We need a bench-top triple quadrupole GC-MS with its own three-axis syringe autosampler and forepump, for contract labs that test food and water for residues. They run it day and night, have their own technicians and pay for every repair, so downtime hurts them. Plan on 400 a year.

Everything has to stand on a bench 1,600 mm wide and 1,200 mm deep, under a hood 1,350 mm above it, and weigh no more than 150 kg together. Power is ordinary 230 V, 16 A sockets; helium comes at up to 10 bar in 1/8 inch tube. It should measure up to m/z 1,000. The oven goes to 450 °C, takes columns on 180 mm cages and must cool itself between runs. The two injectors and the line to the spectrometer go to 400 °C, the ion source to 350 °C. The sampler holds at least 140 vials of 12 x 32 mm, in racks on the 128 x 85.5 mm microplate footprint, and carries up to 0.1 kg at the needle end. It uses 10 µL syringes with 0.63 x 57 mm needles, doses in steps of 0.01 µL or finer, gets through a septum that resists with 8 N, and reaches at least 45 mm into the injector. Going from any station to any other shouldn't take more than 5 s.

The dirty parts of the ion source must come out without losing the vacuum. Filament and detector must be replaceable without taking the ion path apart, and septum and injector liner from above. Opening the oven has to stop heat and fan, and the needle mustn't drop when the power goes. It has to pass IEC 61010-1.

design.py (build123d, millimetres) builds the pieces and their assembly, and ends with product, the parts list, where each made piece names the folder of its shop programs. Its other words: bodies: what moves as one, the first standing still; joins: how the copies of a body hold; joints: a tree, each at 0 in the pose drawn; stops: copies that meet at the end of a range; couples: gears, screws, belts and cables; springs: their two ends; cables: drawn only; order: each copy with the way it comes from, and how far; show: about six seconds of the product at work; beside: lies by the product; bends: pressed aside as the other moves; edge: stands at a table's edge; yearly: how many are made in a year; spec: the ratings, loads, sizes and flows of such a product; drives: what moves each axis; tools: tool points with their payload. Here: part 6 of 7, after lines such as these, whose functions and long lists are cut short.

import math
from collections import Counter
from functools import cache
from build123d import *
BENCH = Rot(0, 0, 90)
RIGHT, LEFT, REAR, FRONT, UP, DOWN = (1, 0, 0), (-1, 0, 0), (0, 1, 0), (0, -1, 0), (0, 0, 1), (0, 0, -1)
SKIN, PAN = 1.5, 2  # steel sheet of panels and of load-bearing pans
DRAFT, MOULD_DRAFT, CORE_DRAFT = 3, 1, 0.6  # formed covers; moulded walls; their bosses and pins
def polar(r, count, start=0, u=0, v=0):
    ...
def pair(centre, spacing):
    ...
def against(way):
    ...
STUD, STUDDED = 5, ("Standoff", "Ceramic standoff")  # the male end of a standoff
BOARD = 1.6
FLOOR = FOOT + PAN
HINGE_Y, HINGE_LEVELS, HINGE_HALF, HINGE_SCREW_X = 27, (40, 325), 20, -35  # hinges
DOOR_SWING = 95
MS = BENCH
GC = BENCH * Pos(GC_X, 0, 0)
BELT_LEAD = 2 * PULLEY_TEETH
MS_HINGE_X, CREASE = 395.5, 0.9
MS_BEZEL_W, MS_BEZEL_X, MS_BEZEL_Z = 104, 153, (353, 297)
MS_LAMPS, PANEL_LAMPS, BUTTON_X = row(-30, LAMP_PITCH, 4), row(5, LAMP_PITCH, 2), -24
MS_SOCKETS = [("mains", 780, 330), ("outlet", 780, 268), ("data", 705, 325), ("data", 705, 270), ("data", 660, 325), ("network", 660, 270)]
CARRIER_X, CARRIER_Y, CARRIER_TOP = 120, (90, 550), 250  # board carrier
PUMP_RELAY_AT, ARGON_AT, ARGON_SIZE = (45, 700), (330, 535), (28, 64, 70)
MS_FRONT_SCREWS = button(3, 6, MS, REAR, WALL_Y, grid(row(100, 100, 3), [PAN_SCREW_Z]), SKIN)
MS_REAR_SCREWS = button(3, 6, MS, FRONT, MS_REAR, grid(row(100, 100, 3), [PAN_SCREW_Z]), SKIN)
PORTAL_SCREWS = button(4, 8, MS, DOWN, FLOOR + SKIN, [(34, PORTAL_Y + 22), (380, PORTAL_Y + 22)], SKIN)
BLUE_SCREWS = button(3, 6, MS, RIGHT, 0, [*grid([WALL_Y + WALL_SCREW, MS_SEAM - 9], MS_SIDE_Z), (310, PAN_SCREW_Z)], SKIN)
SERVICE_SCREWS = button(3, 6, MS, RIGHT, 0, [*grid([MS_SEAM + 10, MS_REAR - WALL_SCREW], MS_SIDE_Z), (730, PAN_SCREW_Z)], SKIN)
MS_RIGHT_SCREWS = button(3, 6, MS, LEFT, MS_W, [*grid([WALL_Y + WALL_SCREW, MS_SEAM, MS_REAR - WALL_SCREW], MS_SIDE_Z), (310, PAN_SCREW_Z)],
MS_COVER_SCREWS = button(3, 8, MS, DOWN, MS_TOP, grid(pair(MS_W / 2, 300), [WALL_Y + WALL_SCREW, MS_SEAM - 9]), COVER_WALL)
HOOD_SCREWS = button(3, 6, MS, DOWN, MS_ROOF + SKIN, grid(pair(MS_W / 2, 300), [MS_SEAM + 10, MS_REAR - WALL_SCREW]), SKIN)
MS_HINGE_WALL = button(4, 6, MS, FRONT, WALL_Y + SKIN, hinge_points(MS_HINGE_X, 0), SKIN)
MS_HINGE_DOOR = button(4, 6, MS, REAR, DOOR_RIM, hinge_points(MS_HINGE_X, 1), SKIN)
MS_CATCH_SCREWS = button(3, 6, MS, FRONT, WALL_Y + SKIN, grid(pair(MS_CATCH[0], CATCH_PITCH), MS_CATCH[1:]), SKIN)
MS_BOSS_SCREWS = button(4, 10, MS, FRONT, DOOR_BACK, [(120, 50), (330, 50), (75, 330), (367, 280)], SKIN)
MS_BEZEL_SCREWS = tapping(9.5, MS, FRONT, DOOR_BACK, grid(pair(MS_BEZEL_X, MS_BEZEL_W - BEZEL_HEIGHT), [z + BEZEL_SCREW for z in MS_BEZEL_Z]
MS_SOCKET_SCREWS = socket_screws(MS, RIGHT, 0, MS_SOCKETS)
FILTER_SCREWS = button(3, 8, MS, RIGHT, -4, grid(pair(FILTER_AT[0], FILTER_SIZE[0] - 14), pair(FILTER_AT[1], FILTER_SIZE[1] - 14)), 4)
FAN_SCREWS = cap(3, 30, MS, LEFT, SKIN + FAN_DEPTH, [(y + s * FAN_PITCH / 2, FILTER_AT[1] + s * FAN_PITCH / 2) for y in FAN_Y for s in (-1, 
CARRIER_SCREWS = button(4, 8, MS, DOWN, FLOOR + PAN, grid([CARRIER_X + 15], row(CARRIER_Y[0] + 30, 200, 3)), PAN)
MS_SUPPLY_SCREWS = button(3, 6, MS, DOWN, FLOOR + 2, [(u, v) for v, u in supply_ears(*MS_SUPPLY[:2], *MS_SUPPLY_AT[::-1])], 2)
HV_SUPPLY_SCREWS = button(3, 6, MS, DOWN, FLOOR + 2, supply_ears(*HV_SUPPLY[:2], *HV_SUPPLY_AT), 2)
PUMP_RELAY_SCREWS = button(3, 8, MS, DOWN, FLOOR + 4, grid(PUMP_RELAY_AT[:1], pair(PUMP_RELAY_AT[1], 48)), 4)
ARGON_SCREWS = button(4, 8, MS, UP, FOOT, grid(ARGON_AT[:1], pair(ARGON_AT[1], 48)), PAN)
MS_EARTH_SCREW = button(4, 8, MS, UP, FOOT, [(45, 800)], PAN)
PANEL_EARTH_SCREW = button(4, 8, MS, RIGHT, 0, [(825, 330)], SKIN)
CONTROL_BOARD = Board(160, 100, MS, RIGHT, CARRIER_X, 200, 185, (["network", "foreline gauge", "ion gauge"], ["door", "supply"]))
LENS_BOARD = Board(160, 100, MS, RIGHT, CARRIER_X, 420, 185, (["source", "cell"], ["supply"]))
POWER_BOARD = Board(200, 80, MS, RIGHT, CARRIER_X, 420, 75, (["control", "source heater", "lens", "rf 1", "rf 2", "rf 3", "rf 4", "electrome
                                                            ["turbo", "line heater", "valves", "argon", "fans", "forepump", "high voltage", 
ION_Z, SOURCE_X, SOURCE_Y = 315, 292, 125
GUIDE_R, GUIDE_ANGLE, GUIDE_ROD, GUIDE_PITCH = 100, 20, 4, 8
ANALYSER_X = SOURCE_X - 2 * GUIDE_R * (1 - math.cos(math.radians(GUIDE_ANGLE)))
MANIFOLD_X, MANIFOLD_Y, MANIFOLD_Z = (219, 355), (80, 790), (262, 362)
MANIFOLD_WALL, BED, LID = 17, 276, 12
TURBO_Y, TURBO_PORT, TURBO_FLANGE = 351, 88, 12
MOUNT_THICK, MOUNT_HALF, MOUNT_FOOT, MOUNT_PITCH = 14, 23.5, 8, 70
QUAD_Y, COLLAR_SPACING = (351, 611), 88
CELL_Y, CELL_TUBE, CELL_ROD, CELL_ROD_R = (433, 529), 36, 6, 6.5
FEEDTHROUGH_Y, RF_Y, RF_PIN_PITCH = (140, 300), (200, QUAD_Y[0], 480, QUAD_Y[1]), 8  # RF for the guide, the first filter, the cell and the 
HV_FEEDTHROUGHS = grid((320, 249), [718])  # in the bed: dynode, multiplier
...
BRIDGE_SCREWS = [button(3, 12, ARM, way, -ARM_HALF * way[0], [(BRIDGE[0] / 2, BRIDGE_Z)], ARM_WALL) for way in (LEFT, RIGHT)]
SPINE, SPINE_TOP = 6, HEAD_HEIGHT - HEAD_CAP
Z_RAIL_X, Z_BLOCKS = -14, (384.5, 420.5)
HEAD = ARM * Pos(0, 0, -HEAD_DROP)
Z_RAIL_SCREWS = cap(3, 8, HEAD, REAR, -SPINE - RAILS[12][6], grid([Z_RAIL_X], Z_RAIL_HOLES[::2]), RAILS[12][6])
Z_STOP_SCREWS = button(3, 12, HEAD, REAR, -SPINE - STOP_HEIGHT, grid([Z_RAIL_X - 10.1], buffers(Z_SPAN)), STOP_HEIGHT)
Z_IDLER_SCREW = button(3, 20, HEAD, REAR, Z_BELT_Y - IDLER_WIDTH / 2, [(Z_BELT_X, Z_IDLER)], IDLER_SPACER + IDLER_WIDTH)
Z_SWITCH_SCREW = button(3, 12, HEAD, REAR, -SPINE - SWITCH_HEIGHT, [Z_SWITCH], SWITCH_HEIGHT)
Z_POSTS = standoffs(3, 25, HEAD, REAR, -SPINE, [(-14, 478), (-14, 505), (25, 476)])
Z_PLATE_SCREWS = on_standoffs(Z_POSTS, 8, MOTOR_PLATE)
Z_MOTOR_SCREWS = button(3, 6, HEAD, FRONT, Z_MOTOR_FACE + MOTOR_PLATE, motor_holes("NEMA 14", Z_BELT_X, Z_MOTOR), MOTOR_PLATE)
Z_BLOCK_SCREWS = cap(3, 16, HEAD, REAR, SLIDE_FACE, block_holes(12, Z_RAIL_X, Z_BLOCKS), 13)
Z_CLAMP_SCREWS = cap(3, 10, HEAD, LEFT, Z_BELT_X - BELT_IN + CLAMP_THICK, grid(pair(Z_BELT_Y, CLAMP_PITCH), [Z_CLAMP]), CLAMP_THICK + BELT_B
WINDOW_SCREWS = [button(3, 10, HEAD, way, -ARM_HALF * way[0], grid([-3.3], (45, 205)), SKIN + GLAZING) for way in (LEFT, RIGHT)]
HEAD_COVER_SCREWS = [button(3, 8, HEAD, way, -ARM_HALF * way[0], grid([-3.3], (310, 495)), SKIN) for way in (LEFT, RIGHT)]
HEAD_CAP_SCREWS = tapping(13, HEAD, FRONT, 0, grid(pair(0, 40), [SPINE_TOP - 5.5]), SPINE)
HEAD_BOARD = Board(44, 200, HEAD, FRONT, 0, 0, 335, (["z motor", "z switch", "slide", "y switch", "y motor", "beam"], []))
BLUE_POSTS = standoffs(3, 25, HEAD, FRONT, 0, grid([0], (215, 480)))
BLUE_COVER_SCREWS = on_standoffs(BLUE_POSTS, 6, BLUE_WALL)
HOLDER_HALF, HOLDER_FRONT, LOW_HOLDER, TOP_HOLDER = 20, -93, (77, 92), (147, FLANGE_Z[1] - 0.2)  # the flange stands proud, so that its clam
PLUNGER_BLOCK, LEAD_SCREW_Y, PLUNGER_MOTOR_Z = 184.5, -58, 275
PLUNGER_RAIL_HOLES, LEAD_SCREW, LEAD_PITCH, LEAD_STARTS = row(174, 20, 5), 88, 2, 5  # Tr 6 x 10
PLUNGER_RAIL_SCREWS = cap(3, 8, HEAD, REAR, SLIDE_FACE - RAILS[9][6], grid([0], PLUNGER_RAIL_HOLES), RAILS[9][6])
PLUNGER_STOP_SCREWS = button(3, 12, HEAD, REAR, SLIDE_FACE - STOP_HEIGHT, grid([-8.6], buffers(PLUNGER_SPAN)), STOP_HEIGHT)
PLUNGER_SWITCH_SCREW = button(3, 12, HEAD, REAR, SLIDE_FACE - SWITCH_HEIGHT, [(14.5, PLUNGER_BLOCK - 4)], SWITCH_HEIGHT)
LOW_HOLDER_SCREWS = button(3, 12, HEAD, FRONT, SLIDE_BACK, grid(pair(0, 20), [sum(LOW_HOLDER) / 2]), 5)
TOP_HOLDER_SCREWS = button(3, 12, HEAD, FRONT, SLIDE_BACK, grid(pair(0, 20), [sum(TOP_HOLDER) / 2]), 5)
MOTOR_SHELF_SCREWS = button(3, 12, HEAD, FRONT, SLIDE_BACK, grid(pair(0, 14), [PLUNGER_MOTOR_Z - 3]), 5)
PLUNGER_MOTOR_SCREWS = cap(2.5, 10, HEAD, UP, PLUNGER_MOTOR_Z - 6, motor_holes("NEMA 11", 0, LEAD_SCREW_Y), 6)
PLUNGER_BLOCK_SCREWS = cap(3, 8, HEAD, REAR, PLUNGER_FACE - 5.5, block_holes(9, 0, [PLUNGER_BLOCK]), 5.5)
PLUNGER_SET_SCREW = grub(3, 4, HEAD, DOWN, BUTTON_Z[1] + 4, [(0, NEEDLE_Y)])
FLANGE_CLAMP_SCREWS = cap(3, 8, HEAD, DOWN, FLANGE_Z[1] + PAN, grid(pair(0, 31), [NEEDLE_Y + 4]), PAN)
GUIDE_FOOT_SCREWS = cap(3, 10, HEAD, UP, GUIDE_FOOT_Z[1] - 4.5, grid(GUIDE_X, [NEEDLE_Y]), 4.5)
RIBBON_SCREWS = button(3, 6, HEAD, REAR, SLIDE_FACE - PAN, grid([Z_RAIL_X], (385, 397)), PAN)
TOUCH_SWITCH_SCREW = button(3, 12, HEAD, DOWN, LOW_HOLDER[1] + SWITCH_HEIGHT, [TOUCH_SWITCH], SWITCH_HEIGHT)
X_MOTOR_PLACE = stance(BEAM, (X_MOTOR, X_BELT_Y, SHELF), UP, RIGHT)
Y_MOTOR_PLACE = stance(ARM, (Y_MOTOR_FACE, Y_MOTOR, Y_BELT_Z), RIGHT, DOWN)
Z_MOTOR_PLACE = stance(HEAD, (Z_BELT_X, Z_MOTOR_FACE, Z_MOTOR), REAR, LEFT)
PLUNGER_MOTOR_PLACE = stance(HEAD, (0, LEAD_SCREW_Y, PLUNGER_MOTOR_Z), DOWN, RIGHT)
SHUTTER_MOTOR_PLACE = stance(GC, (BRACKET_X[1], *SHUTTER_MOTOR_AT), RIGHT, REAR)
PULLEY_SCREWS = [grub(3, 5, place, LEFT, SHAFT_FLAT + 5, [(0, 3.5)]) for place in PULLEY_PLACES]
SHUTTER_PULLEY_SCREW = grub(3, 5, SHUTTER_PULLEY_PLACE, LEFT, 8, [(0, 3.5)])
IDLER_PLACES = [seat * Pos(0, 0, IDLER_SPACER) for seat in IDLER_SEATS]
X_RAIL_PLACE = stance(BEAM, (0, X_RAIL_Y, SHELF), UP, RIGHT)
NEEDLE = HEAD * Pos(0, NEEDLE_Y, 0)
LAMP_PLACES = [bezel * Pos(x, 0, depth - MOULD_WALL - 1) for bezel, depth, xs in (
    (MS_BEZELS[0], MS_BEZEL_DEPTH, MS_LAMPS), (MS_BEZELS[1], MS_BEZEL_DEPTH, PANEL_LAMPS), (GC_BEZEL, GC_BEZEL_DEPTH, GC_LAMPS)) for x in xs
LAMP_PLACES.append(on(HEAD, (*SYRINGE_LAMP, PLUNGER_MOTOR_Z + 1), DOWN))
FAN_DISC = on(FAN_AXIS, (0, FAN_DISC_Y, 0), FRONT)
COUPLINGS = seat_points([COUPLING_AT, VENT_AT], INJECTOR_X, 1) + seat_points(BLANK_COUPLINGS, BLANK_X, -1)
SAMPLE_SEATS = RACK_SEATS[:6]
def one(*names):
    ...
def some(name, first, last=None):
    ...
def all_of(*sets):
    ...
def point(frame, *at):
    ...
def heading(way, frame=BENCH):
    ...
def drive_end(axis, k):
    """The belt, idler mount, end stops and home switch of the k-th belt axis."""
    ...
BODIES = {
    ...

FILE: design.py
    "arm": [*one("Arm", "Arm bridge", "Arm cap", "Y motor bracket", "Spine", "Head cover", "Head window", "Head cap", "Blue head cover", "Head board", "Z motor plate"), *drive_end("Y", 2), *drive_end("Z", 3),
            *some("Arm grommet", 1, 2), *all_of(Y_RAIL_SCREWS, Y_STOP_SCREWS, Y_IDLER_SCREW, Y_SWITCH_SCREW, Y_BRACKET_SCREWS, Y_MOTOR_SCREWS, ARM_CAP_SCREWS, SPINE_SCREWS, Z_RAIL_SCREWS, Z_STOP_SCREWS,
                    Z_IDLER_SCREW, Z_SWITCH_SCREW, Z_POSTS, Z_PLATE_SCREWS, Z_MOTOR_SCREWS, *WINDOW_SCREWS, *HEAD_COVER_SCREWS, HEAD_CAP_SCREWS, HEAD_BOARD.posts, HEAD_BOARD.screws,
                    BLUE_POSTS, BLUE_COVER_SCREWS, SPINE_LOW_SCREWS, *BRIDGE_SCREWS), *one("Spine grommet")],
    "slide": [*one("Z carriage", "Slide plate", "Lower syringe holder", "Upper syringe holder", "Flange clamp", "Syringe barrel", "Plunger rail", "Motor shelf", "Plunger motor", "Ribbon bracket"),
              *some("Z block", 1, 2), *some("Belt clamp", 3), *some("End stop", 7, 8), *some("Home switch", 4), *one("Touch sensor"), *some("Lamp", len(LAMP_PLACES)),
              *all_of(Z_BLOCK_SCREWS, Z_CLAMP_SCREWS, PLUNGER_RAIL_SCREWS, PLUNGER_STOP_SCREWS, PLUNGER_SWITCH_SCREW, LOW_HOLDER_SCREWS, TOP_HOLDER_SCREWS, MOTOR_SHELF_SCREWS,
                      PLUNGER_MOTOR_SCREWS, FLANGE_CLAMP_SCREWS, RIBBON_SCREWS, TOUCH_SWITCH_SCREW)],
    "plunger": [*one("Plunger carriage", "Lead nut", "Plunger block", "Syringe plunger"), *all_of(PLUNGER_BLOCK_SCREWS, PLUNGER_SET_SCREW)],
    "needle guide": [*one("Needle guide foot"), *some("Needle guide rod", 1, 2), *all_of(GUIDE_FOOT_SCREWS)],
    "lead screw": one("Lead screw"),
    **{f"{axis.lower()} rotor": [f"{axis} rotor-1", f"Pulley-{k + 1}", *PULLEY_SCREWS[k].copies] for k, axis in enumerate(("X", "Y", "Z", "Shutter"))},
    **{f"{axis} idler": some("Idler wheel", k + 1) for k, axis in enumerate("xyz")},
    "shutter": [*one("Shutter shaft", "Shutter flaps", "Shutter pulley"), *all_of(FLAP_SCREWS, SHUTTER_PULLEY_SCREW)],
    "fan": [*one("Fan rotor", "Fan wheel", "Fan hub", "Fan nut"), *all_of(FAN_HUB_SCREWS, FAN_SET_SCREW)],
    "lock valve": [*one("Lock stem", "Lock ball", "Lock lever", "Stem O-ring"), *all_of(LEVER_SCREW)],
    "latch": one("Latch bolt", "Release knob"),
    "turbo rotor": one("Turbo rotor"),
    "vane rotor": one("Forepump rotor"),
    "spectrometer door": [*one("Spectrometer door pan", "Spectrometer door shell", "Status bezel", "Evacuate bezel", "Evacuate button", "Button nut"), *some("Lamp", 1, 6), *some("Short door boss", 1, 4),
                          *some("Hinge socket leaf", 1, 2), *all_of(MS_HINGE_DOOR, MS_BOSS_SCREWS, MS_BEZEL_SCREWS)],
    "oven door": [*one("Oven door pan", "Oven door shell", "Oven bezel", "Door trim", "Trim plug", "Door liner", "Door insulation", "Door braid"), *some("Lamp", 7, 12),
                  *some("Long door boss", 1, 3), *some("Hinge socket leaf", 3, 4), *all_of(GC_HINGE_DOOR, GC_BOSS_SCREWS, TRIM_SCREWS, PLUG_POSTS, PLUG_SCREWS)],
}


def joined(how, names, hosts):
    """Each copy to its host, or all to one."""
    return [[name, host, how] for name, host in zip(names, hosts * len(names) if len(hosts) == 1 else hosts)]


JOINS = [
    *joined("glue", some("Short door boss", 1, 4), one("Spectrometer door shell")),
    *joined("glue", some("Long door boss", 1, 3), one("Oven door shell")),
    *joined("glue", one("Oven bezel"), one("Oven door shell")),
    *joined("glue", one("Corner cap", "Trim plug"), one("Blue panel", "Door trim")),
    *joined("glue", one("Door braid"), one("Oven door pan")),  # ceramic cement
    *joined("glue", some("Lamp", 1, 13), one(*["Status bezel"] * 4, *["Evacuate bezel"] * 2, *["Oven bezel"] * 6, "Motor shelf")),
    *joined("press", some("Grommet", 1, 4) + one("Heater grommet", "Earth grommet"), some("RF lid", 1, 4) + one("Casing back") * 2),
    *joined("press", some("Mount dowel", 1, len(MOUNT_DOWELS)) + some("Source dowel", 1, 2), one("Manifold")),
    *joined("press", one("Cartridge key", "Transfer sleeve"), one("Source block", "Transfer jacket")),
    *joined("press", some("Rod pin", 1, len(COLLARS) * len(ROD_PINS)), [collar for collar in some("Rod collar", 1, len(COLLARS)) for _ in ROD_PINS]),
    *joined("glue", some("Source contact", 1, len(CONTACT_Y)), one("Source block")),  # ceramic cement
    *joined("press", some("Port grommet", 1, 2) + one("Spine grommet"), one("Beam", "Beam", "Spine")),
    *joined("glue", one("Heater bush"), one("Liner back")),  # ceramic cement
    *joined("press", some("Station grommet", 1, 2) + some("Arm grommet", 1, 2), one("Beam", "Beam", "Arm", "Arm")),
    *joined("press", some("Shutter bush", 1, 2), one("Shutter bracket", "Shutter motor bracket")),
    *joined("magnet", some("Source magnet", 1, 2), one("Magnet yoke")),
    *joined("press", one("Lead nut"), one("Plunger carriage")),
    *joined("weld", one("Transfer flange"), one("Transfer tube")),
    *joined("weld", one("Inlet sleeve", "Inlet duct") + some("Outlet sleeve", 1, 2), one("Inlet duct", *["Liner back"] * 3)),
    *joined("weld", some("Injector hanger", 1, 2), some("Injector body", 1, 2)),
    *joined("press", some("Head dowel", 1, 2), some("Injector body", 1, 2)),
    *joined("press", some("Liner O-ring", 1, 2), some("Injector liner", 1, 2)),  # stretched over the liner, and squeezed against it by the cone
    *joined("crimp", one("Column union"), one("Transfer tube")),  # its nut swages a ferrule onto the tube
    *joined("clamp", one("Foreline gauge", "Hose adapter"), one("Turbo pump", "Forepump")),  # each is drawn as one piece with its NW25 clamp and seal
    *joined("linked", some("RF coil", 1, 8), [former for former in some("Coil former", 1, 4) for _ in COIL_STARTS]),
    *joined("glue", [*some("Wash liner", 1, 2), *some("Wash fitting", 1, 3)], one(*["Fast wash housing"] * 4, "Fast wash floor")),
    *joined("rests", some("Vial rack", 1, 3), one("Tray holder")),
    *joined("rests", some("Sample vial", 1, len(SAMPLE_SEATS)), some("Vial rack", 2)),
    *joined("rests", [*some("Solvent vial", 1, 4), *one("Waste bottle")], one("Wash tray")),
]


def joint(name, kind, base, frame, at, way, limits=None, **more):
    return {"name": name, "type": kind, "on": base, "moves": name if name in BODIES else {"x": "carriage", "y": "arm", "z": "slide"}[name],
            "at": point(frame, *at), "axis": heading(way, frame), **({"range": list(limits)} if limits else {}), **more}


def spindle(name, base, place):
    return joint(name, "hinge", base, place, (0, 0, 0), UP)


X_RANGE = (X_HOME - X_POSE, X_HOME - X_POSE + X_TRAVEL)
OVEN_DOOR_RANGE = (-round(math.degrees(OVERTRAVEL / (GC_HINGE_X - KEEPER_X)), 2), DOOR_SWING)
JOINTS = [
    joint("x", "slide", "frame", X_RAIL_PLACE, (X_POSE, 0, 0), RIGHT, X_RANGE),
    joint("y", "slide", "carriage", ARM, (Y_RAIL_X, Y_BLOCKS[0], CEILING), FRONT, (0, Y_TRAVEL)),
    joint("z", "slide", "arm", HEAD, (Z_RAIL_X, -SPINE, Z_BLOCKS[0]), DOWN, (0, Z_TRAVEL), after={"x": X_RANGE[1], "y": Y_TRAVEL}),  # where no station lies under it
    joint("plunger", "slide", "slide", NEEDLE, (0, 0, PLUNGER_BLOCK), UP, (0, PLUNGER_TRAVEL)),
    joint("needle guide", "slide", "slide", NEEDLE, (0, 0, LOW_HOLDER[0]), UP, (0, GUIDE_TRAVEL)),
    spindle("x rotor", "frame", X_MOTOR_PLACE), spindle("y rotor", "arm", Y_MOTOR_PLACE), spindle("z rotor", "arm", Z_MOTOR_PLACE),
    spindle("x idler", "frame", IDLER_PLACES[0]), spindle("y idler", "arm", IDLER_PLACES[1]), spindle("z idler", "arm", IDLER_PLACES[2]),
    spindle("lead screw", "slide", PLUNGER_MOTOR_PLACE), spindle("shutter rotor", "frame", SHUTTER_MOTOR_PLACE),
    joint("shutter", "hinge", "frame", GC, (OVEN_MID, SHUTTER_Y, SHUTTER_Z), RIGHT, (0, SHUTTER_SWING)),
    spindle("fan", "frame", FAN_DISC), spindle("turbo rotor", "frame", TURBO),
    joint("vane rotor", "hinge", "frame", PUMP, (0, 0, PUMP_AXIS_Z), REAR),
    joint("lock valve", "hinge", "frame", LOCK, (0, 0, 0), LEFT, (0, 90), after={"spectrometer door": 90}, holds_by=["Stem O-ring-1", "Lock body-1"]),
    joint("spectrometer door", "hinge", "frame", MS, (MS_HINGE_X, HINGE_Y, HINGE_LEVELS[0]), UP, (0, DOOR_SWING)),  # both doors lift off their pins when open
    joint("latch", "slide", "frame", GC, (LATCH_X[1], sum(BOLT_Y) / 2, LATCH_Z), LEFT, (0, LATCH_TRAVEL)),
    joint("oven door", "hinge", "frame", GC, (GC_HINGE_X, HINGE_Y, HINGE_LEVELS[0]), UP, OVEN_DOOR_RANGE, after={"latch": LATCH_TRAVEL}),
]


def stops(name, limits, low, high):
    return [{"joint": name, "at": at, "between": list(pair_)} for at, pair_ in zip(limits, (low, high))]


STOPS = [
    *stops("x", X_RANGE, ("X block-1", "End stop-1"), ("X block-2", "End stop-2")),
    *stops("y", (0, Y_TRAVEL), ("Y block-1", "End stop-3"), ("Y block-2", "End stop-4")),
    *stops("z", (0, Z_TRAVEL), ("Z block-2", "End stop-6"), ("Z block-1", "End stop-5")),
    *stops("plunger", (0, PLUNGER_TRAVEL), ("Plunger block-1", "End stop-7"), ("Plunger block-1", "End stop-8")),
    *stops("needle guide", (0, GUIDE_TRAVEL), ("Needle guide rod-1", "Lower syringe holder-1"), ("Needle guide rod-1", "Upper syringe holder-1")),
    *stops("lock valve", (0, 90), *(("Lock lever-1", screw) for screw in GLAND_SCREWS.copies)),
    *stops("spectrometer door", (0, DOOR_SWING), ("Spectrometer door pan-1", "Door catch-1"), ("Hinge socket leaf-1", "Hinge pin leaf-1")),
    *stops("latch", (0, LATCH_TRAVEL), *[("Latch bolt-1", "Oven catch-1")] * 2),
    *stops("oven door", OVEN_DOOR_RANGE, ("Oven door pan-1", "Oven catch-1"), ("Hinge socket leaf-3", "Hinge pin leaf-3")),
]

COUPLES = [
    *({"follows": f"{axis.lower()} rotor", "drive": axis.lower(), "ratio": way * 360 / BELT_LEAD, "between": [f"Pulley-{k}", f"Belt clamp-{k}"], "belt": f"{axis} belt-1"}
      for k, axis, way in ((1, "X", 1), (2, "Y", -1), (3, "Z", -1))),
    *({"follows": f"{axis.lower()} idler", "drive": f"{axis.lower()} rotor", "between": [f"Idler wheel-{k}", f"Pulley-{k}"], "belt": f"{axis} belt-1"} for k, axis in enumerate("XYZ", 1)),
    {"follows": "lead screw", "drive": "plunger", "ratio": 360 / (LEAD_PITCH * LEAD_STARTS), "starts": LEAD_STARTS, "between": one("Lead screw", "Lead nut")},
    {"follows": "shutter rotor", "drive": "shutter", "between": ["Pulley-4", "Shutter pulley-1"], "belt": "Shutter belt-1"},
]

DRIVES = [
    {"joint": "x", "by": one("X motor", "X rotor"), "rated": 35, "peak": 55, "speed": 500},
    {"joint": "y", "by": one("Y motor", "Y rotor"), "rated": 12, "peak": 18, "speed": 300},
    {"joint": "z", "by": one("Z motor", "Z rotor"), "rated": 40, "peak": 60, "speed": 400, "brake": True},
    {"joint": "plunger", "by": one("Plunger motor", "Lead screw"), "rated": 15, "peak": 22, "speed": 200},
    {"joint": "shutter", "by": one("Shutter motor", "Shutter rotor"), "rated": 0.45, "peak": 0.7, "speed": 30},
    {"joint": "latch", "by": one("Oven catch", "Latch bolt"), "rated": 10, "peak": 15, "speed": 100},
    {"joint": "fan", "by": one("Fan motor", "Fan rotor"), "rated": 0.2, "peak": 0.4, "speed": 16800},
    {"joint": "turbo rotor", "by": one("Turbo pump", "Turbo rotor"), "rated": 0.02, "peak": 0.025, "speed": 360000},
    {"joint": "vane rotor", "by": one("Forepump", "Forepump rotor"), "rated": 2.9, "peak": 6, "speed": 8700},
]

# ================================================================ product: order of assembly


def put(way, travel, *names):
    """A step; a name without a number is the first copy."""
    flat = [copy for name in names for copy in (name if isinstance(name, list) else [name if name[0] == "@" else f"{name}-1"])]
    return [{"put": flat, "from": heading(way), "travel": travel}]


def each(way, travel, *names):
    return [step for name in names for step in put(way, travel, name)]


def led(name, *moves):
    """A piece that comes in along several straight moves, listed from its place outward."""
    return [{"put": put(UP, 0, name)[0]["put"], "path": [heading(Vector(way) * length) for way, length in moves]}]


def screw(*sets, only=None, depth=1):
    """Drives the screws of each set, in all its units or in one; depth is how far they go in before they meet the work."""
    steps = []
    for screws in sets:
        count = len(screws.points)
        for k in range(len(screws.frames)) if only is None else [only]:
            steps.append({"put": screws.copies[k * count:(k + 1) * count], "from": heading(UP, screws.places[k * count]),
                          "travel": (STUD if screws.kind in STUDDED else screws.length) + depth})
    return steps


def laid(how, name):
    return [{"put": put(UP, 0, name)[0]["put"], "in_place": how}]


def group(name, *steps):
    return [{"group": name, "steps": [step for several in steps for step in several]}]


def mount(name, board, k=0):
    way = heading(UP, board.places[k])
    return [*screw(board.posts, *board.outside, only=k), {"put": some(name, k + 1), "from": way, "travel": 10}, *screw(board.screws, only=k)]


def hang(name, frame, axis_x):
    """A door is lowered onto its pins while it stands open."""
    swing = {"at": point(frame, axis_x, HINGE_Y, 0), "axis": list(UP), "angle": 90}
    return [{**led(name, (UP, 17), (FRONT, 120))[0], "turn": swing}]


def rail(axis, way, travel, screws, covered, along, shift, blocks=2):
    """The screws that the blocks cover come last, with the blocks pushed along the rail."""
    riders, late, step = some(f"{axis} block", 1, blocks), screws.copies[covered], screw(screws)[0]
    return [*put(way, travel, f"{axis} rail", riders), {**step, "put": [copy for copy in screws.copies if copy not in late]},
            {**step, "put": late, "aside": {rider: heading(Vector(along) * shift) for rider in riders}}]


def idler(k, way, idler_screw):
    return [*put(way, 3, some("Idler spacer", k)), *put(way, 3, some("Idler sleeve", k), some("Idler wheel", k)), *screw(idler_screw)]


def earth_stud(k, stud, lug=None):
    return [*screw(stud), *each(stud.way, 8, lug or some("Earth lug", k), some("Earth nut", k))]


def end_stops(k, way, stop_screws, switch_screw):
    return [*put(way, 12, some("End stop", 2 * k - 1, 2 * k), some("Home switch", k)), *screw(stop_screws, switch_screw)]


def motor_group(axis, k, plate, back, motor_screws):
    return group(f"{axis} drive", put(UP, 10, plate), put(back, 30, f"{axis} motor", f"{axis} rotor"), screw(motor_screws),
                 put(against(back), 25, some("Pulley", k)), screw(PULLEY_SCREWS[k - 1]))


def collar(k):
    bushes = [put(against(way), 4, some("Rod bush", 4 * k + n + 1)) for n, way in enumerate(ROD_WAYS)]
    return group(f"collar {k + 1}", put(UP, 10, some("Rod collar", k + 1)), put(REAR, 16, some("Rod pin", 8 * k + 1, 8 * k + 8)), *bushes)


def quadrupole(q):
    return [*collar(2 * q), *collar(2 * q + 1),
            *group(f"quadrupole {q + 1}", put(UP, 10, f"@collar {2 * q + 1}"), put(REAR, 40, some("Quadrupole rod", 4 * q + 1, 4 * q + 4)), put(REAR, 40, f"@collar {2 * q + 2}"), screw(*ROD_SCREWS[q]))]


def rf_generator(q):
    return [*put(LEFT, 30, some("RF box", q + 1)), *screw(RF_BOX_SCREWS, only=q),
            *group(f"coil {q + 1}", put(UP, 10, some("Coil former", q + 1)), *(laid("wound", some("RF coil", 2 * q + half)) for half in (1, 2))),
            *put(LEFT, 65, f"@coil {q + 1}"), *screw(RF_COIL_SCREWS, RF_POSTS, only=q),
            *each(LEFT, 10, some("RF lid", q + 1), some("Grommet", q + 1)), *screw(RF_LID_SCREWS, only=q), *mount("RF board", RF_BOARD, q)]


def injector_module(k):
    def its(name):
        return some(name, k + 1)

    return [*group(f"heater block {k + 1}", put(UP, 10, its("Injector heater block")), put(UP, 35, some("Cartridge heater", k + 4))),
            *group(f"hot zone {k + 1}", put(UP, 10, its("Injector body")), each(DOWN, 95, its("Injector hanger"), f"@heater block {k + 1}"), screw(HEATER_BLOCK_SCREWS, only=k),
                   put(DOWN, 10, ("Column nut", "Blanking nut")[k]), put(UP, 80, its("Injector liner")), put(UP, 6, its("Liner O-ring"), its("Head dowel"), some("Port O-ring", 2 * k + 1, 2 * k + 2)),
                   each(UP, 20, its("Septum holder"), its("Injector cooler"), its("Septum"), its("Septum cap"))),
            *group(f"gas block {k + 1}", put(UP, 10, its("Gas block")), screw(GALLERY_PLUGS, VENT_PLUGS, only=k)),
            *group(f"cover {k + 1}", put(UP, 10, its("Injector cover")), put(DOWN, 60, its("Module fan")), screw(MODULE_FAN_SCREWS, only=k)),
            *group(f"injector {k + 1}", put(UP, 10, its("Module plate")), screw(INJECTOR_POSTS, only=k), put(UP, 35, its("Injector insulation")), put(UP, 100, f"@hot zone {k + 1}"),
                   screw(INJECTOR_POST_SCREWS, only=k), put(LEFT, 60, its("Hanger insulation")), put(UP, 10, f"@gas block {k + 1}"), screw(GAS_BLOCK_SCREWS, only=k),
                   put(UP, 8, some("Flow valve", 3 * k + 1, 3 * k + 3), its("Flow sensor"), its("Pressure sensor"), its("Split trap")), mount("Module board", MODULE_BOARD, k), put(UP, 70, f"@cover {k + 1}")),
            *put(UP, 130, f"@injector {k + 1}"), *screw(INJECTOR_SCREWS, only=k)]


CARTRIDGE_STACK = [some("Cartridge insulator", 1), *(some(name, k + n) for k in (1, 2, 3) for n, name in enumerate(("Source lens", "Cartridge insulator"))),
                   "Ion volume", some("Cartridge insulator", 5), "Repeller", some("Cartridge insulator", 6)]

ANALYSER = [
    group("cartridge", put(UP, 10, "Cartridge sleeve"), each(FRONT, 56, *CARTRIDGE_STACK), screw(VOLUME_KEY), put(FRONT, 10, "Locking ring")),
    group("magnet", put(UP, 10, "Magnet yoke"), put(RIGHT, 25, some("Source magnet", 1, 2))),
    group("source", put(UP, 10, "Source block"), put(RIGHT, 35, some("Cartridge heater", 1, 2)), put(UP, 12, "Cartridge key", "Filament", "Source probe"), screw(SOURCE_KEEPER, FILAMENT_SCREW),
          put(LEFT, 40, "@magnet"), screw(YOKE_SCREWS), put(FRONT, 60, "@cartridge"), put(UP, 12, "Ball plunger"), each(DOWN, 14, *(some("Source contact", k + 1) for k in range(len(CONTACT_Y))))),
    group("ion guide", put(UP, 10, "Ion guide mount"), put(REAR, 14, some("Ion guide rod", 1, 4)), put(REAR, 14, some("Ion guide mount", 2))),
    quadrupole(0), quadrupole(1),
    group("collision cell", put(UP, 10, "Cell end"), put(REAR, 14, some("Cell rod", 1, 4)), put(REAR, 100, "Cell tube"), put(REAR, 14, some("Cell end", 2)),
          put(FRONT, 5, "Cell lens"), put(REAR, 5, some("Cell lens", 2)), screw(CELL_LENS_SCREWS)),
    group("detector", put(UP, 10, "Detector bracket"), put(FRONT, 10, "Multiplier", "Dynode post"), screw(MULTIPLIER_SCREWS, DYNODE_SCREW), put(FRONT, 8, "Dynode")),
    group("stem", put(UP, 10, "Lock stem"), laid("opened", "Stem O-ring")),
    group("vacuum lock", put(UP, 10, "Lock body"), each(REAR, 50, "Seat O-ring", "Lock seat", "Lock ball", some("Lock seat", 2), some("Seat O-ring", 2), "Lock O-ring"),
          put(DOWN, 8, "Evacuation valve"), each(LEFT, 30, "@stem", "Stem gland"),
          screw(GLAND_SCREWS), put(LEFT, 12, "Lock lever"), screw(LEVER_SCREW), put(FRONT, 5, "Cap O-ring"), put(FRONT, 12, "Lock cap")),
    group("jacket", put(UP, 10, "Transfer jacket"), put(LEFT, 14, "Transfer sleeve"), put(LEFT, 35, some("Cartridge heater", 3)), screw(JACKET_KEEPER)),
    group("transfer line", put(UP, 10, "Transfer tube"), put(LEFT, 65, "Transfer flange"), put(RIGHT, 210, "@jacket"), screw(JACKET_SCREW), put(RIGHT, 10, "Column union")),
    group("turbo", put(UP, 10, "Turbo pump", "Turbo rotor"), put(UP, 5, "Turbo O-ring", "Interstage O-ring"), put(REAR, 8, "Foreline gauge")),
    group("analyser", put(UP, 10, "Manifold"), put(UP, 100, some("Mount dowel", 1, len(MOUNT_DOWELS)), some("Source dowel", 1, 2), some("Source spacer", 1, 4)), put(UP, 100, "@source"), screw(SOURCE_SCREWS),
          each(UP, 100, "@ion guide", "Stage wall", "Baffle", "@quadrupole 1", "@quadrupole 2", "@collision cell", "@detector"),
          screw(GUIDE_SCREWS, BAFFLE_SCREWS, QUAD_SCREWS, CELL_SCREWS, DETECTOR_SCREWS, depth=90), put(LEFT, 30, some("Feedthrough", 1, 2), some("RF feedthrough", 1, 4), "Signal feedthrough"),
          put(DOWN, 35, some("High-voltage feedthrough", 1, 2)), put(RIGHT, 12, "Calibrant valve", some("Gas valve", 1, 2), "Transfer O-ring"), put(RIGHT, 55, "@transfer line"), screw(TRANSFER_SCREWS),
          put(RIGHT, 170, "Transfer insulation"), put(FRONT, 10, "@vacuum lock"), screw(LOCK_SCREWS), put(DOWN, 15, "@turbo"), screw(TURBO_SCREWS), put(DOWN, 15, "Ion gauge"),
          each(UP, 10, "Lid seal", "Manifold lid", some("Hatch O-ring", 1, 2), some("Hatch", 1, 2)), screw(LID_SCREWS, HATCH_SCREWS), *(rf_generator(q) for q in range(len(RF_Y))),
          mount("Electrometer board", ELECTROMETER), put(DOWN, 10, some("Manifold stand", 1, len(STANDS))), screw(MANIFOLD_SCREWS)),
]

SPECTROMETER = [
    put(UP, 10, "Spectrometer base"), put(DOWN, 8, some("Foot", 1, 6)), put(UP, 30, "Spectrometer supply", "High-voltage supply", "Pump relay", "Argon controller"),
    screw(MS_SUPPLY_SCREWS, HV_SUPPLY_SCREWS, PUMP_RELAY_SCREWS, ARGON_SCREWS), earth_stud(1, MS_EARTH_SCREW),
    group("card cage", put(UP, 10, "Board carrier"), mount("Control board", CONTROL_BOARD), mount("Lens board", LENS_BOARD), mount("Distribution board", POWER_BOARD)),
    put(UP, 30, "@card cage"), screw(CARRIER_SCREWS), *ANALYSER, put(UP, 260, "@analyser"),
    led(STAND_SCREWS.copies[:2], (UP, 35), (FRONT, 80)), led(STAND_SCREWS.copies[2:4], (UP, 70), (RIGHT, 180)), led(STAND_SCREWS.copies[4:], (UP, 35), (FRONT, 550)),
    put(UP, 380, "Portal frame"), screw(PORTAL_SCREWS, depth=70),
    group("front", put(UP, 10, "Spectrometer front wall"), put(FRONT, 10, some("Hinge pin leaf", 1, 2), "Door catch"), screw(MS_HINGE_WALL, MS_CATCH_SCREWS)),
    put(FRONT, 50, "@front"), put(REAR, 30, "Spectrometer rear wall"), screw(MS_FRONT_SCREWS, MS_REAR_SCREWS), put(RIGHT, 130, "Spectrometer right panel"), screw(MS_RIGHT_SCREWS),
    group("blue side", put(UP, 10, "Blue panel"), put(UP, 12, "Corner cap")), put(LEFT, 80, "@blue side"), screw(BLUE_SCREWS),
    group("service side", put(UP, 10, "Service panel"), earth_stud(3, PANEL_EARTH_SCREW), put(RIGHT, 10, some("Cooling fan", 1, 2)), screw(FAN_SCREWS),
          put(LEFT, 35, "Mains inlet", "Pump outlet", some("Data socket", 1, 3), "Network socket", some("Gas fitting", 1, 3), "Filter grille"),
          put(RIGHT, 15, some("Fitting nut", 1, 3)), screw(MS_SOCKET_SCREWS, FILTER_SCREWS)),
    put(LEFT, 410, "@service side"), screw(SERVICE_SCREWS, HOOD_SCREWS), put(UP, 10, "Service lid"), screw(SERVICE_LID_SCREWS), put(UP, 55, "Spectrometer top cover"), screw(MS_COVER_SCREWS),
    group("status lamps", put(UP, 10, "Status bezel"), put(REAR, 30, some("Lamp", 1, 4))),
    group("evacuate panel", put(UP, 10, "Evacuate bezel"), put(REAR, 30, some("Lamp", 5, 6)), put(FRONT, 20, "Evacuate button"), put(REAR, 25, "Button nut")),
    group("door shell", put(UP, 10, "Spectrometer door shell"), put(REAR, 25, some("Short door boss", 1, 4))),
    group("front door", put(UP, 10, "Spectrometer door pan"), put(REAR, 10, some("Hinge socket leaf", 1, 2)), screw(MS_HINGE_DOOR), each(FRONT, 10, "@status lamps", "@evacuate panel"),
          screw(MS_BEZEL_SCREWS), put(FRONT, 30, "@door shell"), screw(MS_BOSS_SCREWS)),
    hang("@front door", MS, MS_HINGE_X),
]

CHROMATOGRAPH = [
    group("air ducts", put(UP, 10, "Liner back"), earth_stud(6, LINER_EARTH_SCREW, "Oven earth lug"), each(REAR, 10, "Inlet duct", "Inlet sleeve", some("Outlet sleeve", 1, 2))),
    *(group(f"coupling {k}", put(UP, 10, some("Gas coupling", k)), laid("opened", some("Coupling O-ring", k))) for k in range(1, len(COUPLINGS) + 1)),
    group("oven liner", put(UP, 10, "Chromatograph front wall"), put(FRONT, 10, some("Hinge pin leaf", 3, 4), "Door button"),
          screw(GC_HINGE_WALL, DOOR_BUTTON_SCREWS), earth_stud(5, WALL_EARTH_SCREW), each(REAR, 20, "Liner roof", "Liner left wall", "Liner wall", some("Liner wall", 2)),
          screw(LINER_FRONT_SCREWS), put(REAR, 10, "@air ducts"), screw(LINER_BACK_SCREWS), each(FRONT, 270, "Heater bush", "Oven heater"), screw(HEATER_SCREWS, SCREEN_POSTS)),
    group("fan wheel", put(UP, 10, "Fan wheel"), put(FRONT, 32, "Fan hub"), screw(FAN_HUB_SCREWS)),
    group("left bearing", put(UP, 10, "Shutter bracket"), put(RIGHT, 8, "Shutter bush")),
    group("right bearing", put(UP, 10, "Shutter motor bracket"), put(LEFT, 8, some("Shutter bush", 2)), put(LEFT, 30, "Shutter motor", "Shutter rotor"), screw(SHUTTER_MOTOR_SCREWS),
          put(RIGHT, 25, some("Pulley", 4)), screw(PULLEY_SCREWS[3])),
    group("shutters", put(UP, 10, "Shutter shaft"), put(DOWN, 10, "Shutter flaps"), screw(FLAP_SCREWS), put(LEFT, 15, "@left bearing"), put(RIGHT, 35, "@right bearing"),
          put(RIGHT, 22, "Shutter pulley"), screw(SHUTTER_PULLEY_SCREW), laid("wound", "Shutter belt")),
    group("drawer", put(UP, 10, "Electronics drawer"), put(UP, 45, "Chromatograph supply", "Heater relay", "Heater contactor"), screw(GC_SUPPLY_SCREWS, RELAY_SCREWS, CONTACTOR_SCREWS),
          earth_stud(2, GC_EARTH_SCREW), mount("Oven board", OVEN_BOARD), put(REAR, 35, some("Mains inlet", 2), some("Network socket", 2)), screw(GC_SOCKET_SCREWS)),
    group("rear wall", put(UP, 10, "Chromatograph rear wall"), put(REAR, 16, some("Gas fitting", 4, 9)), put(FRONT, 30, some("Fitting nut", 4, 9), some("Cooling fan", 3)), screw(GC_FAN_SCREWS)),
    group("oven lamps", put(UP, 10, "Oven bezel"), put(REAR, 40, some("Lamp", 7, 12))),
    group("oven door shell", put(UP, 10, "Oven door shell"), put(REAR, 35, some("Long door boss", 1, 3)), put(REAR, 40, "@oven lamps")),
    group("trim", put(UP, 10, "Door trim"), put(UP, 10, "Trim plug")),
    group("oven door", put(UP, 10, "Oven door pan"), put(REAR, 10, some("Hinge socket leaf", 3, 4)), screw(GC_HINGE_DOOR, PLUG_POSTS), put(FRONT, 10, "@trim"),
          screw(TRIM_SCREWS), put(FRONT, 40, "@oven door shell"), screw(GC_BOSS_SCREWS), each(REAR, 30, "Door insulation", "Door liner", "Door braid"), screw(PLUG_SCREWS)),
    group("chromatograph", put(UP, 10, "Chromatograph base"), put(DOWN, 8, some("Foot", 7, 10)), earth_stud(4, BASE_EARTH_SCREW),
          put(UP, 30, "Floor insulation"), put(FRONT, 270, "@oven liner"), screw(GC_FRONT_SCREWS),
          each(REAR, 250, "Back insulation", "Left insulation", "Right insulation", "Roof insulation", "Casing left side", "Casing right side", "Casing back", "Heater grommet", "Earth grommet"),
          screw(*CASING_SCREWS, depth=30), screw(CASING_BACK_SCREWS, MOTOR_POSTS), put(REAR, 65, some("Oven probe", 1, 2)), put(REAR, 95, "Fan motor", "Fan rotor"), screw(FAN_MOTOR_SCREWS),
          put(FRONT, 255, "@fan wheel"), put(FRONT, 240, "Fan nut"), screw(FAN_SET_SCREW), put(FRONT, 205, "Oven screen"), screw(SCREEN_SCREWS, COLUMN_POST), put(FRONT, 150, "Column"), screw(COLUMN_SCREW),
          put(REAR, 130, "@shutters"), screw(BRACKET_SCREWS), led(some("Exhaust duct", 1, 2), (UP, 22), (REAR, 120)), screw(DUCT_SCREWS),
          put(UP, 10, "Seat plate"), screw(SEAT_SCREWS), each(UP, 10, *(f"@coupling {k + 1}" for k in range(len(COUPLINGS)))), put(REAR, 30, "@rear wall"), screw(GC_REAR_SCREWS),
          put(REAR, 145, "@drawer"), screw(DRAWER_SCREWS),
          put(RIGHT, 10, "Chromatograph right panel"), screw(GC_RIGHT_SCREWS),
          each(UP, 60, "Deck", "Chromatograph top cover", "Deck grille"), screw(GC_COVER_SCREWS, GRILLE_SCREWS), injector_module(0), injector_module(1),
          put(UP, 60, some("Blank module", 1, 2)), screw(BLANK_SCREWS), hang("@oven door", GC, GC_HINGE_X),
          led(one("Oven catch", "Latch bolt"), (LEFT, 22), (REAR, 30), (LEFT, 80)), screw(GC_CATCH_SCREWS), put(FRONT, 12, "Release knob"),
          put(LEFT, 10, "Chromatograph left panel"), screw(GC_LEFT_SCREWS)),
    put(RIGHT, 130, "@chromatograph"),
]

SAMPLER = [
    group("needle guide", put(UP, 10, "Lower syringe holder"), put(UP, 87, some("Needle guide rod", 1, 2)), put(UP, 10, "Touch sensor"), screw(TOUCH_SWITCH_SCREW)),
    group("plunger carriage", put(UP, 10, "Plunger carriage"), put(UP, 12, "Lead nut")),
    group("plunger drive", put(UP, 10, "Motor shelf"), put(UP, 110, "Plunger motor", "Lead screw"), screw(PLUNGER_MOTOR_SCREWS), put(UP, 12, some("Lamp", len(LAMP_PLACES)))),
    group("slide", put(UP, 10, "Slide plate"), rail("Plunger", FRONT, 10, PLUNGER_RAIL_SCREWS, slice(2), UP, 45, 1), end_stops(4, FRONT, PLUNGER_STOP_SCREWS, PLUNGER_SWITCH_SCREW),
          each(FRONT, 10, "@needle guide", "Upper syringe holder"), screw(LOW_HOLDER_SCREWS, TOP_HOLDER_SCREWS), put(FRONT, 10, "@plunger carriage"), screw(PLUNGER_BLOCK_SCREWS),
          put(FRONT, 20, "Syringe barrel", "Syringe plunger"), put(FRONT, 22, "Flange clamp"), screw(FLANGE_CLAMP_SCREWS, PLUNGER_SET_SCREW),
          put(DOWN, 69, some("Needle guide spring", 1, 2)), put(DOWN, 10, "Needle guide foot"), screw(GUIDE_FOOT_SCREWS),
          put(UP, 35, "@plunger drive"), screw(MOTOR_SHELF_SCREWS), put(FRONT, 10, "Ribbon bracket"), screw(RIBBON_SCREWS)),
    motor_group("X", 1, "X motor plate", DOWN, X_MOTOR_SCREWS), motor_group("Y", 2, "Y motor bracket", LEFT, Y_MOTOR_SCREWS), motor_group("Z", 3, "Z motor plate", FRONT, Z_MOTOR_SCREWS),
    group("head cover", put(UP, 10, "Head cover"), put(REAR, 150, "Head window")),
    group("arm", put(UP, 10, "Arm"), put(DOWN, 50, some("Arm grommet", 1, 2)), rail("Y", DOWN, 50, Y_RAIL_SCREWS, slice(2), REAR, 100),
          end_stops(2, DOWN, Y_STOP_SCREWS, Y_SWITCH_SCREW), idler(2, LEFT, Y_IDLER_SCREW),
          put(DOWN, 50, "@Y drive"), screw(Y_BRACKET_SCREWS), put(DOWN, 40, "Saddle"), screw(Y_BLOCK_SCREWS), laid("wound", "Y belt"),
          led(some("Belt clamp", 2), (DOWN, 5), (LEFT, 14), (DOWN, 40)), screw(Y_CLAMP_SCREWS),
          put(REAR, 10, "Arm cap"), screw(ARM_CAP_SCREWS), put(FRONT, 10, "Arm bridge"), screw(*BRIDGE_SCREWS), put(FRONT, 10, "Spine"), screw(SPINE_SCREWS, SPINE_LOW_SCREWS),
          put(REAR, 10, "Spine grommet"), rail("Z", FRONT, 10, Z_RAIL_SCREWS, slice(-2, None), DOWN, 100),
          end_stops(3, FRONT, Z_STOP_SCREWS, Z_SWITCH_SCREW), idler(3, FRONT, Z_IDLER_SCREW), screw(Z_POSTS), put(FRONT, 30, "@Z drive"), screw(Z_PLATE_SCREWS),
          laid("wound", "Z belt"), put(FRONT, 25, "Z carriage"), put(FRONT, 25, some("Belt clamp", 3)), screw(Z_CLAMP_SCREWS), put(FRONT, 10, "@slide"), screw(Z_BLOCK_SCREWS),
          mount("Head board", HEAD_BOARD), screw(BLUE_POSTS), put(REAR, 30, "Blue head cover"), screw(BLUE_COVER_SCREWS), put(FRONT, 150, "@head cover"),
          screw(*WINDOW_SCREWS, *HEAD_COVER_SCREWS), put(UP, 15, "Head cap"), screw(HEAD_CAP_SCREWS)),
    group("beam cover", put(UP, 10, "Beam cover"), mount("Axis board", AXIS_BOARD), put(REAR, 30, some("Data socket", 4, 5), some("Network socket", 3)), screw(BEAM_SOCKET_SCREWS)),
    *(group(f"leg {k + 1}", put(UP, 10, some("Leg", k + 1)), put(UP, 10, some("Leg plate", k + 1)), put(DOWN, 10, some("Sampler foot", k + 1)), screw(LEG_TOP_SCREWS, LEG_LOW_SCREWS, only=k))
      for k in (0, 1)),
    group("fast wash", put(UP, 10, "Fast wash housing"), put(UP, 60, some("Wash liner", 1, 2)), put((0, -1, math.tan(math.radians(MOULD_DRAFT))), 10, some("Wash fitting", 1, 2))),
    group("wash pumps", put(UP, 10, "Fast wash floor"), put(UP, 10, some("Wash pump", 1, 2)), screw(WASH_PUMP_SCREWS), put(DOWN, 10, some("Wash fitting", 3))),
    group("stop", put(UP, 10, "Stop cap"), put(RIGHT, 20, "Stop button"), put(LEFT, 20, some("Button nut", 2))),
    group("sampler", each(UP, 10, "Beam", some("Port grommet", 1, 2), some("Station grommet", 1, 2)), put(DOWN, 12, "Power socket"), rail("X", UP, 40, X_RAIL_SCREWS, slice(3, 4), LEFT, 60),
          end_stops(1, UP, X_STOP_SCREWS, X_SWITCH_SCREW), idler(1, UP, X_IDLER_SCREW),
          put(UP, 100, "@X drive"), screw(X_PLATE_SCREWS), put(UP, 40, "X carriage"), screw(X_BLOCK_SCREWS), laid("wound", "X belt"), put(UP, 40, "Belt clamp"), screw(X_CLAMP_SCREWS),
          put(UP, 110, "@arm"), screw(SADDLE_SCREWS), put(REAR, 50, "@beam cover"), screw(BEAM_COVER_SCREWS), put(LEFT, 10, "Beam cap"), put(RIGHT, 20, "@stop"),
          screw(*END_CAP_SCREWS), each(DOWN, 10, "@leg 1", "@leg 2"), screw(LEG_PLATE_SCREWS),
          each(DOWN, 10, "Tray hanger", "Wash hanger", "@fast wash", "Reader housing", "Junction box"), screw(*HANGER_SCREWS),
          put(DOWN, 10, "Tray holder"), screw(TRAY_SCREWS, PEG_SCREWS), put(FRONT, 70, "Wash tray"), screw(WASH_TRAY_SCREWS),
          put(DOWN, 55, "@wash pumps"), put(DOWN, 35, "Barcode reader"), screw(WASH_FLOOR_SCREWS, READER_HEAD_SCREWS)),
    put(UP, 10, some("Foot spacer", 1, 6)), put(UP, 30, "@sampler"), screw(SAMPLER_FOOT_SCREWS), put(UP, 10, some("Vial rack", 1, 3)),
    put(UP, 15, some("Sample vial", 1, len(SAMPLE_SEATS)), some("Solvent vial", 1, 4), "Waste bottle"),
]

FOREPUMP = [
    put(UP, 10, "Forepump", "Forepump rotor", "Forepump handle", "Sight glass", "Forepump switch", "Outlet cap", *(some(name, 1, 2) for name in ("Forepump side panel", "Forepump knob", "Oil plug"))),
    each(UP, 8, "Hose adapter", "Sampler adapter"),
]
ORDER = [step for steps in (*SPECTROMETER, *CHROMATOGRAPH, *SAMPLER, *FOREPUMP) for step in steps]

# ================================================================ product: cables, hoses and gas lines


def via(frame, *corners_, body="frame"):
    return [(body, Vector(*point(frame, *corner))) for corner in corners_]


def plug(board, name, rise, k=0, body="frame", pin=0):
    """From a plug straight out of its board; a single core leaves from its pin, counted from the plug's middle."""
    u, v = board.plugs[name]
    return via(board.places[k], *((u + 2.5 * pin, v, BOARD + z) for z in (0, rise)), body=body)


def cable(d, finish, *stretches):
    """Straight runs through the corners, joined by bends of three and a half diameters where there is room."""
    stations = [station for stretch in stretches for station in stretch]
    through = []
    for k, ((body, start), (next_body, end)) in enumerate(zip(stations, stations[1:])):
        way, lead = (end - start).normalized(), min(3.5 * d, 0.49 * (end - start).length)
        for owner, at in ((body, start + way * lead * (k > 0)), (next_body, end - way * lead * (k < len(stations) - 2))):
            through.append([owner, [round(c, 2) for c in at], [round(c, 3) for c in way]])
    return {"d": d, "finish": finish, "through": through}


def hose(d, finish, frame, *points):
    """A smooth curve through the points."""
    stations = [at for _, at in via(frame, *points)]
    ways = [(b - a).normalized() for a, b in zip(stations[:1] + stations, stations[1:] + stations[-1:])]
    return {"d": d, "finish": finish, "through": [["frame", list(at), [round(c, 3) for c in way]] for at, way in zip(stations, ways)]}


LEAD, MAINS, EARTH, FLAT, GAS, BARE = "black rubber", "brown rubber", "green rubber", "grey rubber", "stainless steel", "copper"
HOT, HOT_EARTH, TUBE = "white glass fibre", "green glass fibre", "white PTFE"


def distributed(name, d, lane, *corners_, finish=LEAD):
    """From the distribution board into a lane beside it, and on."""
    return cable(d, finish, plug(POWER_BOARD, name, CARRIER_X - 7.6 - lane), via(MS, *corners_))


def lamp_leads(k, body, splice):
    """Anode and cathode, from the splice at the end of a loom."""
    return [cable(1, finish, splice, via(LAMP_PLACES[k], (0, side, -10), (0, side, -4), body=body)) for finish, side in (("red rubber", 1.3), (LEAD, -1.3))]


def rod_leads(feedthrough_y, x, y, r, start, finish=BARE):
    """Each of the two phases has a lead to each of two opposite rods; the leads pass round the set."""
    leads = []
    for middle, first, pin in zip(pair(y, 4), (start, start + 90), pair(ION_Z, RF_PIN_PITCH)):
        for at, angle in zip(pair(middle, 0.8), (first, first + 180)):
            stations = [(r + 4, a) for a in range(180, angle, 45 if angle > 180 else -45)] + [(r + 4, angle), (r, angle)]
            ring = [polar(radius, 1, a, x, ION_Z)[0] for radius, a in stations]
            leads.append(cable(0.8, finish, via(MS, (244, feedthrough_y, pin), (248, feedthrough_y, pin), (252, at, ION_Z), *((u, at, v) for u, v in ring))))
    return leads


def column_end(angle, end, way):
    """Fused silica leaves the front of the coil on its tangent, and reaches a fitting in two wide arcs."""
    (x, z), way = polar(COLUMN_COIL[0], 1, angle, *COLUMN_POST.points[0])[0], Vector(way)
    start, end = Vector(x, COLUMN_SCREW.depth(COLUMN_SCREW.grip / 2) - COLUMN_COIL[1], z), Vector(end)
    chord = (end - start).normalized()
    stations = ((start, way), ((start + end) / 2, chord * 2 * chord.dot(way) - way), (end, way))
    return {"d": 0.4, "finish": "#a5642a plastic", "through": [["frame", point(GC, *at), heading(along, GC)] for at, along in stations]}


def back(stretch):
    return stretch[::-1]

# Rails and what they feed:
#   230 V 10 A, spectrometer inlet with breaker: 24 V supply, and through the pump relay the outlet for the forepump (450 W). Earth goes to a stud on the base and one on the service panel.
#   24 V 25 A, spectrometer supply, fused branches on the distribution board: control board (gauges, door lamps, evacuate button, network), turbo pump 7 A (started and read over the bus),
#     source heaters 5 A (read by the block's probe), line heater 2.5 A, four valves, argon controller, two fans, pump relay; behind the vacuum interlock relay the lens board (filament at -70 V, repeller 0 to 20 V,
#     three lenses and two cell lenses 0 to -70 V), the four RF boards (rod offsets 0 to -70 V) and the high-voltage module (multiplier, dynode); the electrometer.
#   230 V 10 A, chromatograph inlet with breaker: 24 V supply; through both poles of the contactor, and then the two halves of the solid-state relay, oven heater 8 A (with its cut-out) and fan motor.
#     Earth goes to a stud in the drawer, and from there to studs on the base, the front wall and (by a nickel wire) the oven's liner.
#   24 V 14 A, chromatograph supply: oven board (shutter stepper 1.2 A, two probes, lamps, cabinet fan, the latch's solenoid, and in series the door button and the latch's switch,
#     which carry the contactor's 80 mA coil and the relay's 30 mA inputs and drop all) and two module boards (heater 2.5 A, three valves, flow and pressure sensors, fan).
#   24 V 8 A, sampler adapter: axis board (reader, home sensor) and, behind the relay that the stop button drops, the X stepper 1.7 A, the wash pumps and by the ribbon the head board
#     (Y stepper 1 A, Z stepper 1.5 A, whose brake then closes, plunger stepper 0.7 A, three home sensors, touch sensor, lamp). All four steppers have two-channel encoders.
CABLES = [
    hose(25, "#8f9596 rubber", BENCH, (-140, 211, 231), (-140, 211, 256), (-140, 211, 280), (-141, 226, 335), (-146, 266, 375), (-151, 320, 390), (-157, 375, 375), (-162, 425, 335), (-171, 509, 250),
         (-182, 609, 150), (-192, 708, 62), (-200, 808, 26), (-165, 905, 16), (-30, 985, 18), (150, 1020, 45),
         (265, 985, 98), (287, 900, 105), (287, 860, 105)),
    cable(25, "#8f9596 rubber", via(MS, (287, 860, 105), (287, TURBO_Y + 127, 105))),
    cable(7, LEAD, via(MS, (-2, 780, 268), (-32, 780, 268), (-32, 780, 6), (-185, 560, 6), (-185, 520, 185), (-185, 451, 185))),
    # spectrometer
    cable(6, MAINS, via(MS, (30, 780, 330), (75, 780, 330), (75, 840, 290), (75, 840, 45), (150, 840, 45), (150, 807.5, 45))),
    cable(5, MAINS, via(MS, (30, 772, 320), (59, 772, 320), (59, 722, 290), (59, 722, 41))),
    cable(5, MAINS, via(MS, (31, 722, 41), (31, 722, 70), (50, 740, 110), (50, 772, 268), (26, 772, 268))),
    distributed("forepump", 2, 68, (68, 600, 55), (59, 678, 55), (59, 678, 41)),
    distributed("argon", 3, 66, (66, 574, 34), (300, 574, 34), (300, 545, 60), (ARGON_AT[0] - ARGON_SIZE[0] / 2, 545, 60)),
    cable(3, EARTH, via(MS, (30, 788, 340), (45, 788, 340), (45, 850, 300), (45, 850, FLOOR + 2.3), (45, 815, FLOOR + 2.3))),
    cable(3, EARTH, via(MS, (30, 788, 340), (42, 788, 340), (42, 825, 375), (SKIN + 2.3, 825, 365), (SKIN + 2.3, 825, 345))),
    distributed("supply", 6, 85, (85, 545, 41), (130, 565, 41), (130, 592.5, 41)),
    distributed("high voltage", 3, 72, (72, 562, 26), (225, 575, 26), (225, 640, 30), (255, 640, 30)),
    distributed("fans", 3, 62, (62, 640, 60), (40, 697, 125), (26.5, 697, 162)),
    cable(3, LEAD, via(MS, (23.5, 705, 162), (40, 705, 162), (40, 785, 162), (23.5, 785, 162))),
    distributed("turbo", 5, 90, (90, 250, 60), (150, 250, 75), (175, TURBO_Y + 15, 100), (203, TURBO_Y + 15, 100)),
    distributed("valves", 3, 78, (78, 265, 48), (170, 265, 48), (378, 380, 48), (378, 480, 240), (378, 480, 304)),
    cable(3, LEAD, via(MS, (384, 480, 306), (384, 480, 285), (384, 200, 285), (384, 200, 306))),
    cable(3, LEAD, via(MS, (378, 200, 304), (378, 200, 240), (378, 60, 240), (310, 38, 268), (298.5, 38, 268))),
    cable(3, LEAD, via(MS, (372, 480, 304), (372, 480, 290), (362, 540, 290), (362, 660, 290), (372, 660, 306))),
    distributed("line heater", 3, 70, (70, 135, 50), (365.5, 125, 50), (365.5, 125, 305.5), (368, 125, 305.5), finish=HOT),
    distributed("source heater", 3, 76, (76, 374, 280), (76, 136, 310), (199, 136, 312)),
    cable(4, LEAD, plug(POWER_BOARD, "control", 28), back(plug(CONTROL_BOARD, "supply", 28))),
    cable(3, LEAD, plug(POWER_BOARD, "lens", 22), back(plug(LENS_BOARD, "supply", 22))),
    *(cable(3, LEAD, plug(POWER_BOARD, f"rf {k + 1}", 40 + 4 * k), via(MS, (72 - 4 * k, 408 + 23 * k, 264)), back(plug(RF_BOARD, "supply", 50, k))) for k in range(len(RF_Y))),
    cable(3, LEAD, plug(POWER_BOARD, "electrometer", 30), via(MS, (82, 500, 255), (82, 720, 262)), back(plug(ELECTROMETER, "supply", 50))),
    cable(4, LEAD, plug(LENS_BOARD, "source", 25), via(MS, (87, 384, 262), (100, 144, 319), (199, 144, 319))),
    cable(3, LEAD, plug(LENS_BOARD, "cell", 20), via(MS, (92, 456, 258), (110, FEEDTHROUGH_Y[1], ION_Z), (199, FEEDTHROUGH_Y[1], ION_Z))),
    # each generator's lead ends in a link turn and a pick-up between the halves of its coil, and brings the filter's DC to their inner ends
    *(cable(2, LEAD, plug(RF_BOARD, "coil", 14, k), via(box, (-85, *RF_PORT[:2]), (-31.5, *RF_PORT[:2]), (-31.5, RF_COIL_Y, -34), (-31.5, RF_COIL_Y, -RF_COIL_D / 2))) for k, box in enumerate(RF_BOXES)),
    *(cable(1.2, BARE, via(box, (x, RF_COIL_Y - RF_COIL_D / 2 - COIL_WIRE, 0), (x, 14, 0), (-30, 13, z), (-30, 0, z), (-20, 0, z))) for box in RF_BOXES for x, z in zip((-11.5, -51.5), pair(0, RF_PIN_PITCH))),
    cable(2, LEAD, plug(ELECTROMETER, "signal", 12), via(MS, (145, 735, 349), (175, 735, 349), (175, DETECTOR_Y, ION_Z), (199, DETECTOR_Y, ION_Z))),
    *(cable(5, "red rubber", via(MS, (side, 655, 36), (lane, 655, 36), (lane, y, 120), (x, y, 170), (x, y, MANIFOLD_Z[0] - 45))) for (x, y), side, lane in zip(HV_FEEDTHROUGHS, (345, 255), (370, 232))),
    cable(3, LEAD, plug(CONTROL_BOARD, "foreline gauge", 18), via(MS, (94, 200, 258), (150, 255, 258), (190, 420, 220), (287, 420, 220), (287, TURBO_Y + 103, 210), (287, TURBO_Y + 103, 175))),
    cable(3, LEAD, plug(CONTROL_BOARD, "ion gauge", 14), via(MS, (98, 248, 264), (150, 262, 264), (190, 500, 145), (324, 500, 145), (324, 480, 145), (324, 480, 172))),
    cable(4, FLAT, plug(CONTROL_BOARD, "network", 60), via(MS, (52, 152, 270), (66, 540, 270), (66, 660, 270), (24, 660, 270))),
    *(cable(3, FLAT, plug(CONTROL_BOARD, "network", 50 - 5 * k), via(MS, (62 + 5 * k, 160, 280 + 6 * k), (62 + 5 * k, 540, 285 + 6 * k), (50, y, z), (14, y, z)))
      for k, (y, z) in enumerate(socket[1:] for socket in MS_SOCKETS if socket[0] == "data")),
    cable(3, FLAT, plug(CONTROL_BOARD, "door", 20), via(MS, (92, 55, 141), (378, 55, 178), (378, 27, 194)),
          via(MS, (365, 27, 220), (153, 27, 220), (153, 27, MS_BEZEL_Z[1]), (155, 18, MS_BEZEL_Z[1]), body="spectrometer door")),
    cable(3, FLAT, via(MS, (155, 18, MS_BEZEL_Z[1]), (MS_BEZEL_X + BUTTON_X + 8, 13, MS_BEZEL_Z[1]), body="spectrometer door")),
    cable(3, FLAT, via(MS, (155, 18, MS_BEZEL_Z[1]), (157, 27, MS_BEZEL_Z[1]), (157, 27, MS_BEZEL_Z[0]), (155, 18, MS_BEZEL_Z[0]), body="spectrometer door")),
    *(lead for k in range(6) for lead in lamp_leads(k, "spectrometer door", via(MS, (155, 18, MS_BEZEL_Z[k > 3]), body="spectrometer door"))),
    *(cable(1.2, BARE, via(MS, (244, FEEDTHROUGH_Y[0], 319.5), (255, FEEDTHROUGH_Y[0], 325), (255, 145, 345), (x, 145, 345), (x, 141, 338))) for x in (289, 295)),
    *(cable(1.2, HOT, via(MS, (244, FEEDTHROUGH_Y[0] + dy, 311), (255, 155, 285 + dy), (lane, 153, 285 + dy)), via(SOURCE, *((x, y, z + dy) for x in (lane - SOURCE_X, SOURCE_SIZE[0] / 2))))
      for (y, z), lane in zip(SOURCE_HEATERS, (325, 322)) for dy in (-0.7, 0.7)),
    *(cable(0.8, HOT, via(MS, (244, FEEDTHROUGH_Y[0] + dy, 317), (252, FEEDTHROUGH_Y[0] + dy, 317), (260, FEEDTHROUGH_Y[0] + dy, 348)),
            via(SOURCE, (SOURCE_PROBE_AT[0] + dy, 15 + dy, 33), *((SOURCE_PROBE_AT[0] + dy, SOURCE_PROBE_AT[1], z) for z in (33, 28)))) for dy in (-0.7, 0.7)),
    *(cable(0.8, BARE, via(MS, (244, 143 - 2 * k, 311), (252, 153, 279 + 3 * k), (SOURCE_X, 153, 279 + 3 * k), (SOURCE_X, SOURCE_Y + y, 279 + 3 * k), (SOURCE_X, SOURCE_Y + y, ION_Z - SOURCE_SIZE[2] / 2 - CONTACT_TAIL)))
      for k, y in enumerate(CONTACT_Y)),
    *rod_leads(RF_Y[0], SOURCE_X, 175, GUIDE_PITCH / math.sqrt(2) + GUIDE_ROD / 2, 45),
    *(lead for y in QUAD_Y for lead in rod_leads(y, ANALYSER_X, y, ROD_BACK, 90)),
    *rod_leads(RF_Y[2], ANALYSER_X, sum(CELL_Y) / 2, CELL_ROD_R + CELL_ROD / 2, 45, TUBE),
    *(cable(0.8, TUBE, via(MS, (244, FEEDTHROUGH_Y[1] - 2.5 * k, 319.5), (247, 297, 319.5), (240, 297, 345 + 2 * k), (240, y, 345 + 2 * k), (ANALYSER_X, y, 345 + 2 * k), (ANALYSER_X, y, ION_Z + 17.5)))
      for k, y in enumerate(pair(sum(CELL_Y) / 2, CELL_Y[1] - CELL_Y[0] + MOUNT_THICK + 2))),
    cable(1.2, BARE, via(MS, (*HV_FEEDTHROUGHS[0], BED + 18), (HV_FEEDTHROUGHS[0][0], 712, ION_Z + 18), (ANALYSER_X + 10, 712, ION_Z + 18))),
